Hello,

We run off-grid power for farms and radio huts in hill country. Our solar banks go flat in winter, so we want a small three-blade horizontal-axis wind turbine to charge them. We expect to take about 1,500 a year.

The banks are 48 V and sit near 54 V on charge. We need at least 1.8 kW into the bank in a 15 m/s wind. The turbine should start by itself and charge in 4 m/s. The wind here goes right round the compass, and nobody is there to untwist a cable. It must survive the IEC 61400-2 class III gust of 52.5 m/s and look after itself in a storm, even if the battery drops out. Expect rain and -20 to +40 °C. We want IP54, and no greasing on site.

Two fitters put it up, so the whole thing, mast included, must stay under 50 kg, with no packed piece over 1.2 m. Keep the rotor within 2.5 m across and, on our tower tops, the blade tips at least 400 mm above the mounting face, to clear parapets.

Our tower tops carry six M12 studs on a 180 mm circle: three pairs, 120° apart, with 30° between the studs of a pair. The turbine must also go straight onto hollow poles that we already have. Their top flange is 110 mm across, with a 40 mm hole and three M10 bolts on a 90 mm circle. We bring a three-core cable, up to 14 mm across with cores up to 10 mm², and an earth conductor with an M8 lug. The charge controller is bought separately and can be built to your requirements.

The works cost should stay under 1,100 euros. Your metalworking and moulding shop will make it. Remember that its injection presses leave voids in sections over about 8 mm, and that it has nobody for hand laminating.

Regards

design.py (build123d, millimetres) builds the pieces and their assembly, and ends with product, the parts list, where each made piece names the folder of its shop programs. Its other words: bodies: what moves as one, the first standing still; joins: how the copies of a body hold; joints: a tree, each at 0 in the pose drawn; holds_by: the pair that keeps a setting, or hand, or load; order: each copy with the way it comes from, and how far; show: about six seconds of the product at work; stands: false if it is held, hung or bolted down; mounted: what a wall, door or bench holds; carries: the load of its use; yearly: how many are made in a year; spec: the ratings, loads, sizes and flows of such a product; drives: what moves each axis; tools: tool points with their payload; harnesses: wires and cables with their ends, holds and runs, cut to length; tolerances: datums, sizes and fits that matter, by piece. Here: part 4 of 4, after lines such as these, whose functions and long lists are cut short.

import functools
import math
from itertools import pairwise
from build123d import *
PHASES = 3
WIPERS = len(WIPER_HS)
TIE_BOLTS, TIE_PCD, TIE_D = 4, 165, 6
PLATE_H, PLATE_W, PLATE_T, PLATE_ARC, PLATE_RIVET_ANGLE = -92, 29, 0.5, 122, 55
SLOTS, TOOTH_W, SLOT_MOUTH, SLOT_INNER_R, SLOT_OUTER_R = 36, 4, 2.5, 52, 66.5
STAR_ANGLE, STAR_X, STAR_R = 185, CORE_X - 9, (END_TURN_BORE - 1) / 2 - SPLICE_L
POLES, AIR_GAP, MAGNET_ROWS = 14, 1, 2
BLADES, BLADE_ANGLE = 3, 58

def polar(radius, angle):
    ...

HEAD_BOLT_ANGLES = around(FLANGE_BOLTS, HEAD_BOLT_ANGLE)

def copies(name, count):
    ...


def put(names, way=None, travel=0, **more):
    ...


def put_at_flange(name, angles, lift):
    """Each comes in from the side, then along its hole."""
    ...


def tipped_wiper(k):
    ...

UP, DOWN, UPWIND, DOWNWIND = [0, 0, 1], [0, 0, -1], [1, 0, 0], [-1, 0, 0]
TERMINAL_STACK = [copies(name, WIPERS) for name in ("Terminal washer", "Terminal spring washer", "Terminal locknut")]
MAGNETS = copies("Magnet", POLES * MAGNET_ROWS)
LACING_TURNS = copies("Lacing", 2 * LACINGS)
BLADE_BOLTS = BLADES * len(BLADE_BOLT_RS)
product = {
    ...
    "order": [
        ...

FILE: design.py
        {"group": "stator", "steps": [
            put("Stator core-1"),
            put(copies("Slot liner", SLOTS), UPWIND, 120),
            put("Winding-1", in_place="wound"),
            put(copies("Slot wedge", SLOTS), UPWIND, 130),
            *[put(name, [0, *polar(-1, STAR_ANGLE)], 20) for name in ("Star splice-1", "Star cap-1")],
            put(LACING_TURNS, in_place="tied"),
        ]},
        {"group": "cover", "steps": [
            put("Front cover-1"),
            put(["Front bearing outer-1", "Front bearing inner-1"], DOWNWIND, 50),
            put("Cover circlip-1", DOWNWIND, 40),
            put("Cover seal-2", DOWNWIND, 20),
        ]},
        {"group": "magnet rotor", "steps": [
            put("Shaft-1"),
            put("Core key-1", [0, *polar(1, BLADE_ANGLE)], 20),
            put("Rotor core-1", DOWNWIND, 140),
            put(MAGNETS[:POLES], DOWNWIND, 80),
            put(MAGNETS[POLES:], UPWIND, 80),
            put(["Rear bearing inner-1", "Rear bearing outer-1"], DOWNWIND, 30),
            put("@cover", UPWIND, 130),  # pressed by a tube on its bearing's inner ring
            put("Seal sleeve-1", UPWIND, 90),
        ]},
        {"group": "generator", "steps": [
            put("Housing-1"),
            put("@stator", UPWIND, 150),  # leads up; its angle needs no guide, as the shield is turned to suit them
            put("Drain plug-1", DOWN, 30),
            put("Rear shield-1", DOWNWIND, 40),
            put(copies("Grommet", PHASES), DOWNWIND, 20),
            put("Wave washer-1", UPWIND, 150),  # grease holds it in its seat
            put("@magnet rotor", UPWIND, 160),  # between centres, against the magnets' pull
            *[put(name, DOWNWIND, 20) for name in ("Shield plug-1", "Lead clip-1", "Clip screw-1")],
        ]},
        {"group": "yaw shaft", "steps": [
            put("Yaw flange-1"),
            put("Yaw shaft-1", UP, 50),
            put("Yaw weld-1", in_place="welded"),
            put("Neck circlip-1", UP, 80),  # it waits on the shaft until the bearings are in the neck
            put(["Yaw bearing inner-1", "Yaw bearing outer-1"], UP, 80),
            put(["Yaw spacer-1", "Neck spacer-1"], UP, 60),
            put(["Yaw bearing inner-2", "Yaw bearing outer-2"], UP, 60),
            put("Yaw circlip-1", UP, 40),
            put("Earth ring-1", UP, 20),
            put("Ring sleeve-1", UP, 30),
            put("Sleeve screw-1", UPWIND, 20),
            put("Ring spacer-1", UP, 70),
            *[put(name, UP, 70) for k in range(PHASES) for name in (f"Slip ring-{k + 1}", f"Ring spacer-{k + 2}")],
            put("Head socket-1", DOWN, 40),
        ]},
        {"group": "wipers", "steps": [
            put("Wiper holder-1"),
            put(copies("Terminal bush", WIPERS), UPWIND, 30),
            *[step for k in range(WIPERS) for step in (tipped_wiper(k), put(f"@wiper {k + 1}", DOWNWIND, 20))],
            put(copies("Terminal bolt", WIPERS), DOWNWIND, 70),
        ]},
        {"group": "head", "steps": [
            put("Body-1"),
            put("Boom sleeve-1", UP, 60),
            put("Rating plate-1", [0, -1, 0], 40),
            *[put(f"Plate rivet-{k + 1}", [*polar(1, 270 + side * PLATE_RIVET_ANGLE), 0], 15) for k, side in enumerate((-1, 1))],
            put("Housing dowel-1", UPWIND, 20),
            put("Cover seal-1", UPWIND, 20),
            put("@yaw shaft", DOWN, 140),
            put("@wipers", UPWIND, 90),
            put(copies("Holder washer", 2), UPWIND, 50),
            put(copies("Holder spring washer", 2), UPWIND, 50),
            put(copies("Holder screw", 2), UPWIND, 70),
            *[put(name, UPWIND, 60) for name in ("Bond washer-1", "Bond spring washer-1", "Bond screw-1")],
            *[put(names, UPWIND, 50) for names in TERMINAL_STACK],
            put("@generator", UPWIND, 45),  # here and in service the body stands mouth up, so that the generator rests on it
            put(copies("Tie washer", TIE_BOLTS), UPWIND, 40),
            put(copies("Tie bolt", TIE_BOLTS), UPWIND, 200),
            put("Mast plug-1", DOWN, 20),  # on site, while the head hangs in its sling over the mast
        ]},
        put("@head", UP, 130),
        *put_at_flange("Flange bolt", HEAD_BOLT_ANGLES, 31),
        *put_at_flange("Flange nut", HEAD_BOLT_ANGLES, -20),
        put("Boom-1", DOWNWIND, 80),
        {"group": "vane", "steps": [put("Vane-1"), put("Boom sleeve-2", UP, 60), put("Spine plug-1", DOWNWIND, 20)]},
        put("@vane", DOWNWIND, 80),
        put(copies("Boom bolt", 2), UP, 70),
        put("Boom saddle-1", DOWN, 30),
        put(copies("Boom nut", 2), DOWN, 30),
        # The blades are a set, matched to 100 g mm; their tips are set equally far apart, and the rotor is balanced to 400 g mm (ISO 21940 G6.3)
        {"group": "wind rotor", "steps": [
            put("Hub plate-1"),
            put("Hub boss-1", DOWNWIND, 30),
            put(copies("Blade", BLADES), UPWIND, 40),
            put(copies("Blade sleeve", BLADE_BOLTS), UPWIND, 30),
            put(copies("Blade washer", BLADE_BOLTS), UPWIND, 20),
            put(copies("Blade bolt", BLADE_BOLTS), UPWIND, 50),
            put(copies("Blade nut", BLADE_BOLTS), DOWNWIND, 20),
        ]},
        put("Hub key-1", [0, *polar(1, BLADE_ANGLE)], 20),
        put("@wind rotor", UPWIND, 80),
        put("Hub washer-1", UPWIND, 40),
        put("Hub nut-1", UPWIND, 40),
        put("Nose post-1", UPWIND, 30),
        put("Nose cone-1", UPWIND, 100),
        put("Nose pad-1", UPWIND, 20),
        put("Nose washer-1", UPWIND, 20),
        put("Nose nut-1", UPWIND, 20),
    ],
    "show": [
        {"move": {"rotor": 360}, "seconds": 1.5, "steady": True},
        {"move": {"rotor": 1440, "yaw": 360}, "seconds": 4, "steady": True},
        {"move": {"rotor": 1800}, "seconds": 1, "steady": True},
    ],
    "spec": {
        "grams": 42000,
        "volts": 48, "amps": 40, "watts": 2000, "hz": 82, "ka": 0.15, "watts_lost": 300, "cooling": "IC418", "ip": "IP54",
        "loads": [{"joint": "rotor", "newton_metres": 105}],  # the most that the shorted winding brakes with
        "mates": [["Yaw flange-1", "PCD 90"], ["Base plate-1", "PCD 180"], ["Earth stud-1", "stud M8"]],
        "swap": {"pull": UPWIND, "grip": "Housing-1", "release": "tie bolts and terminal nuts", "live": False, "tools": True},
    },
}
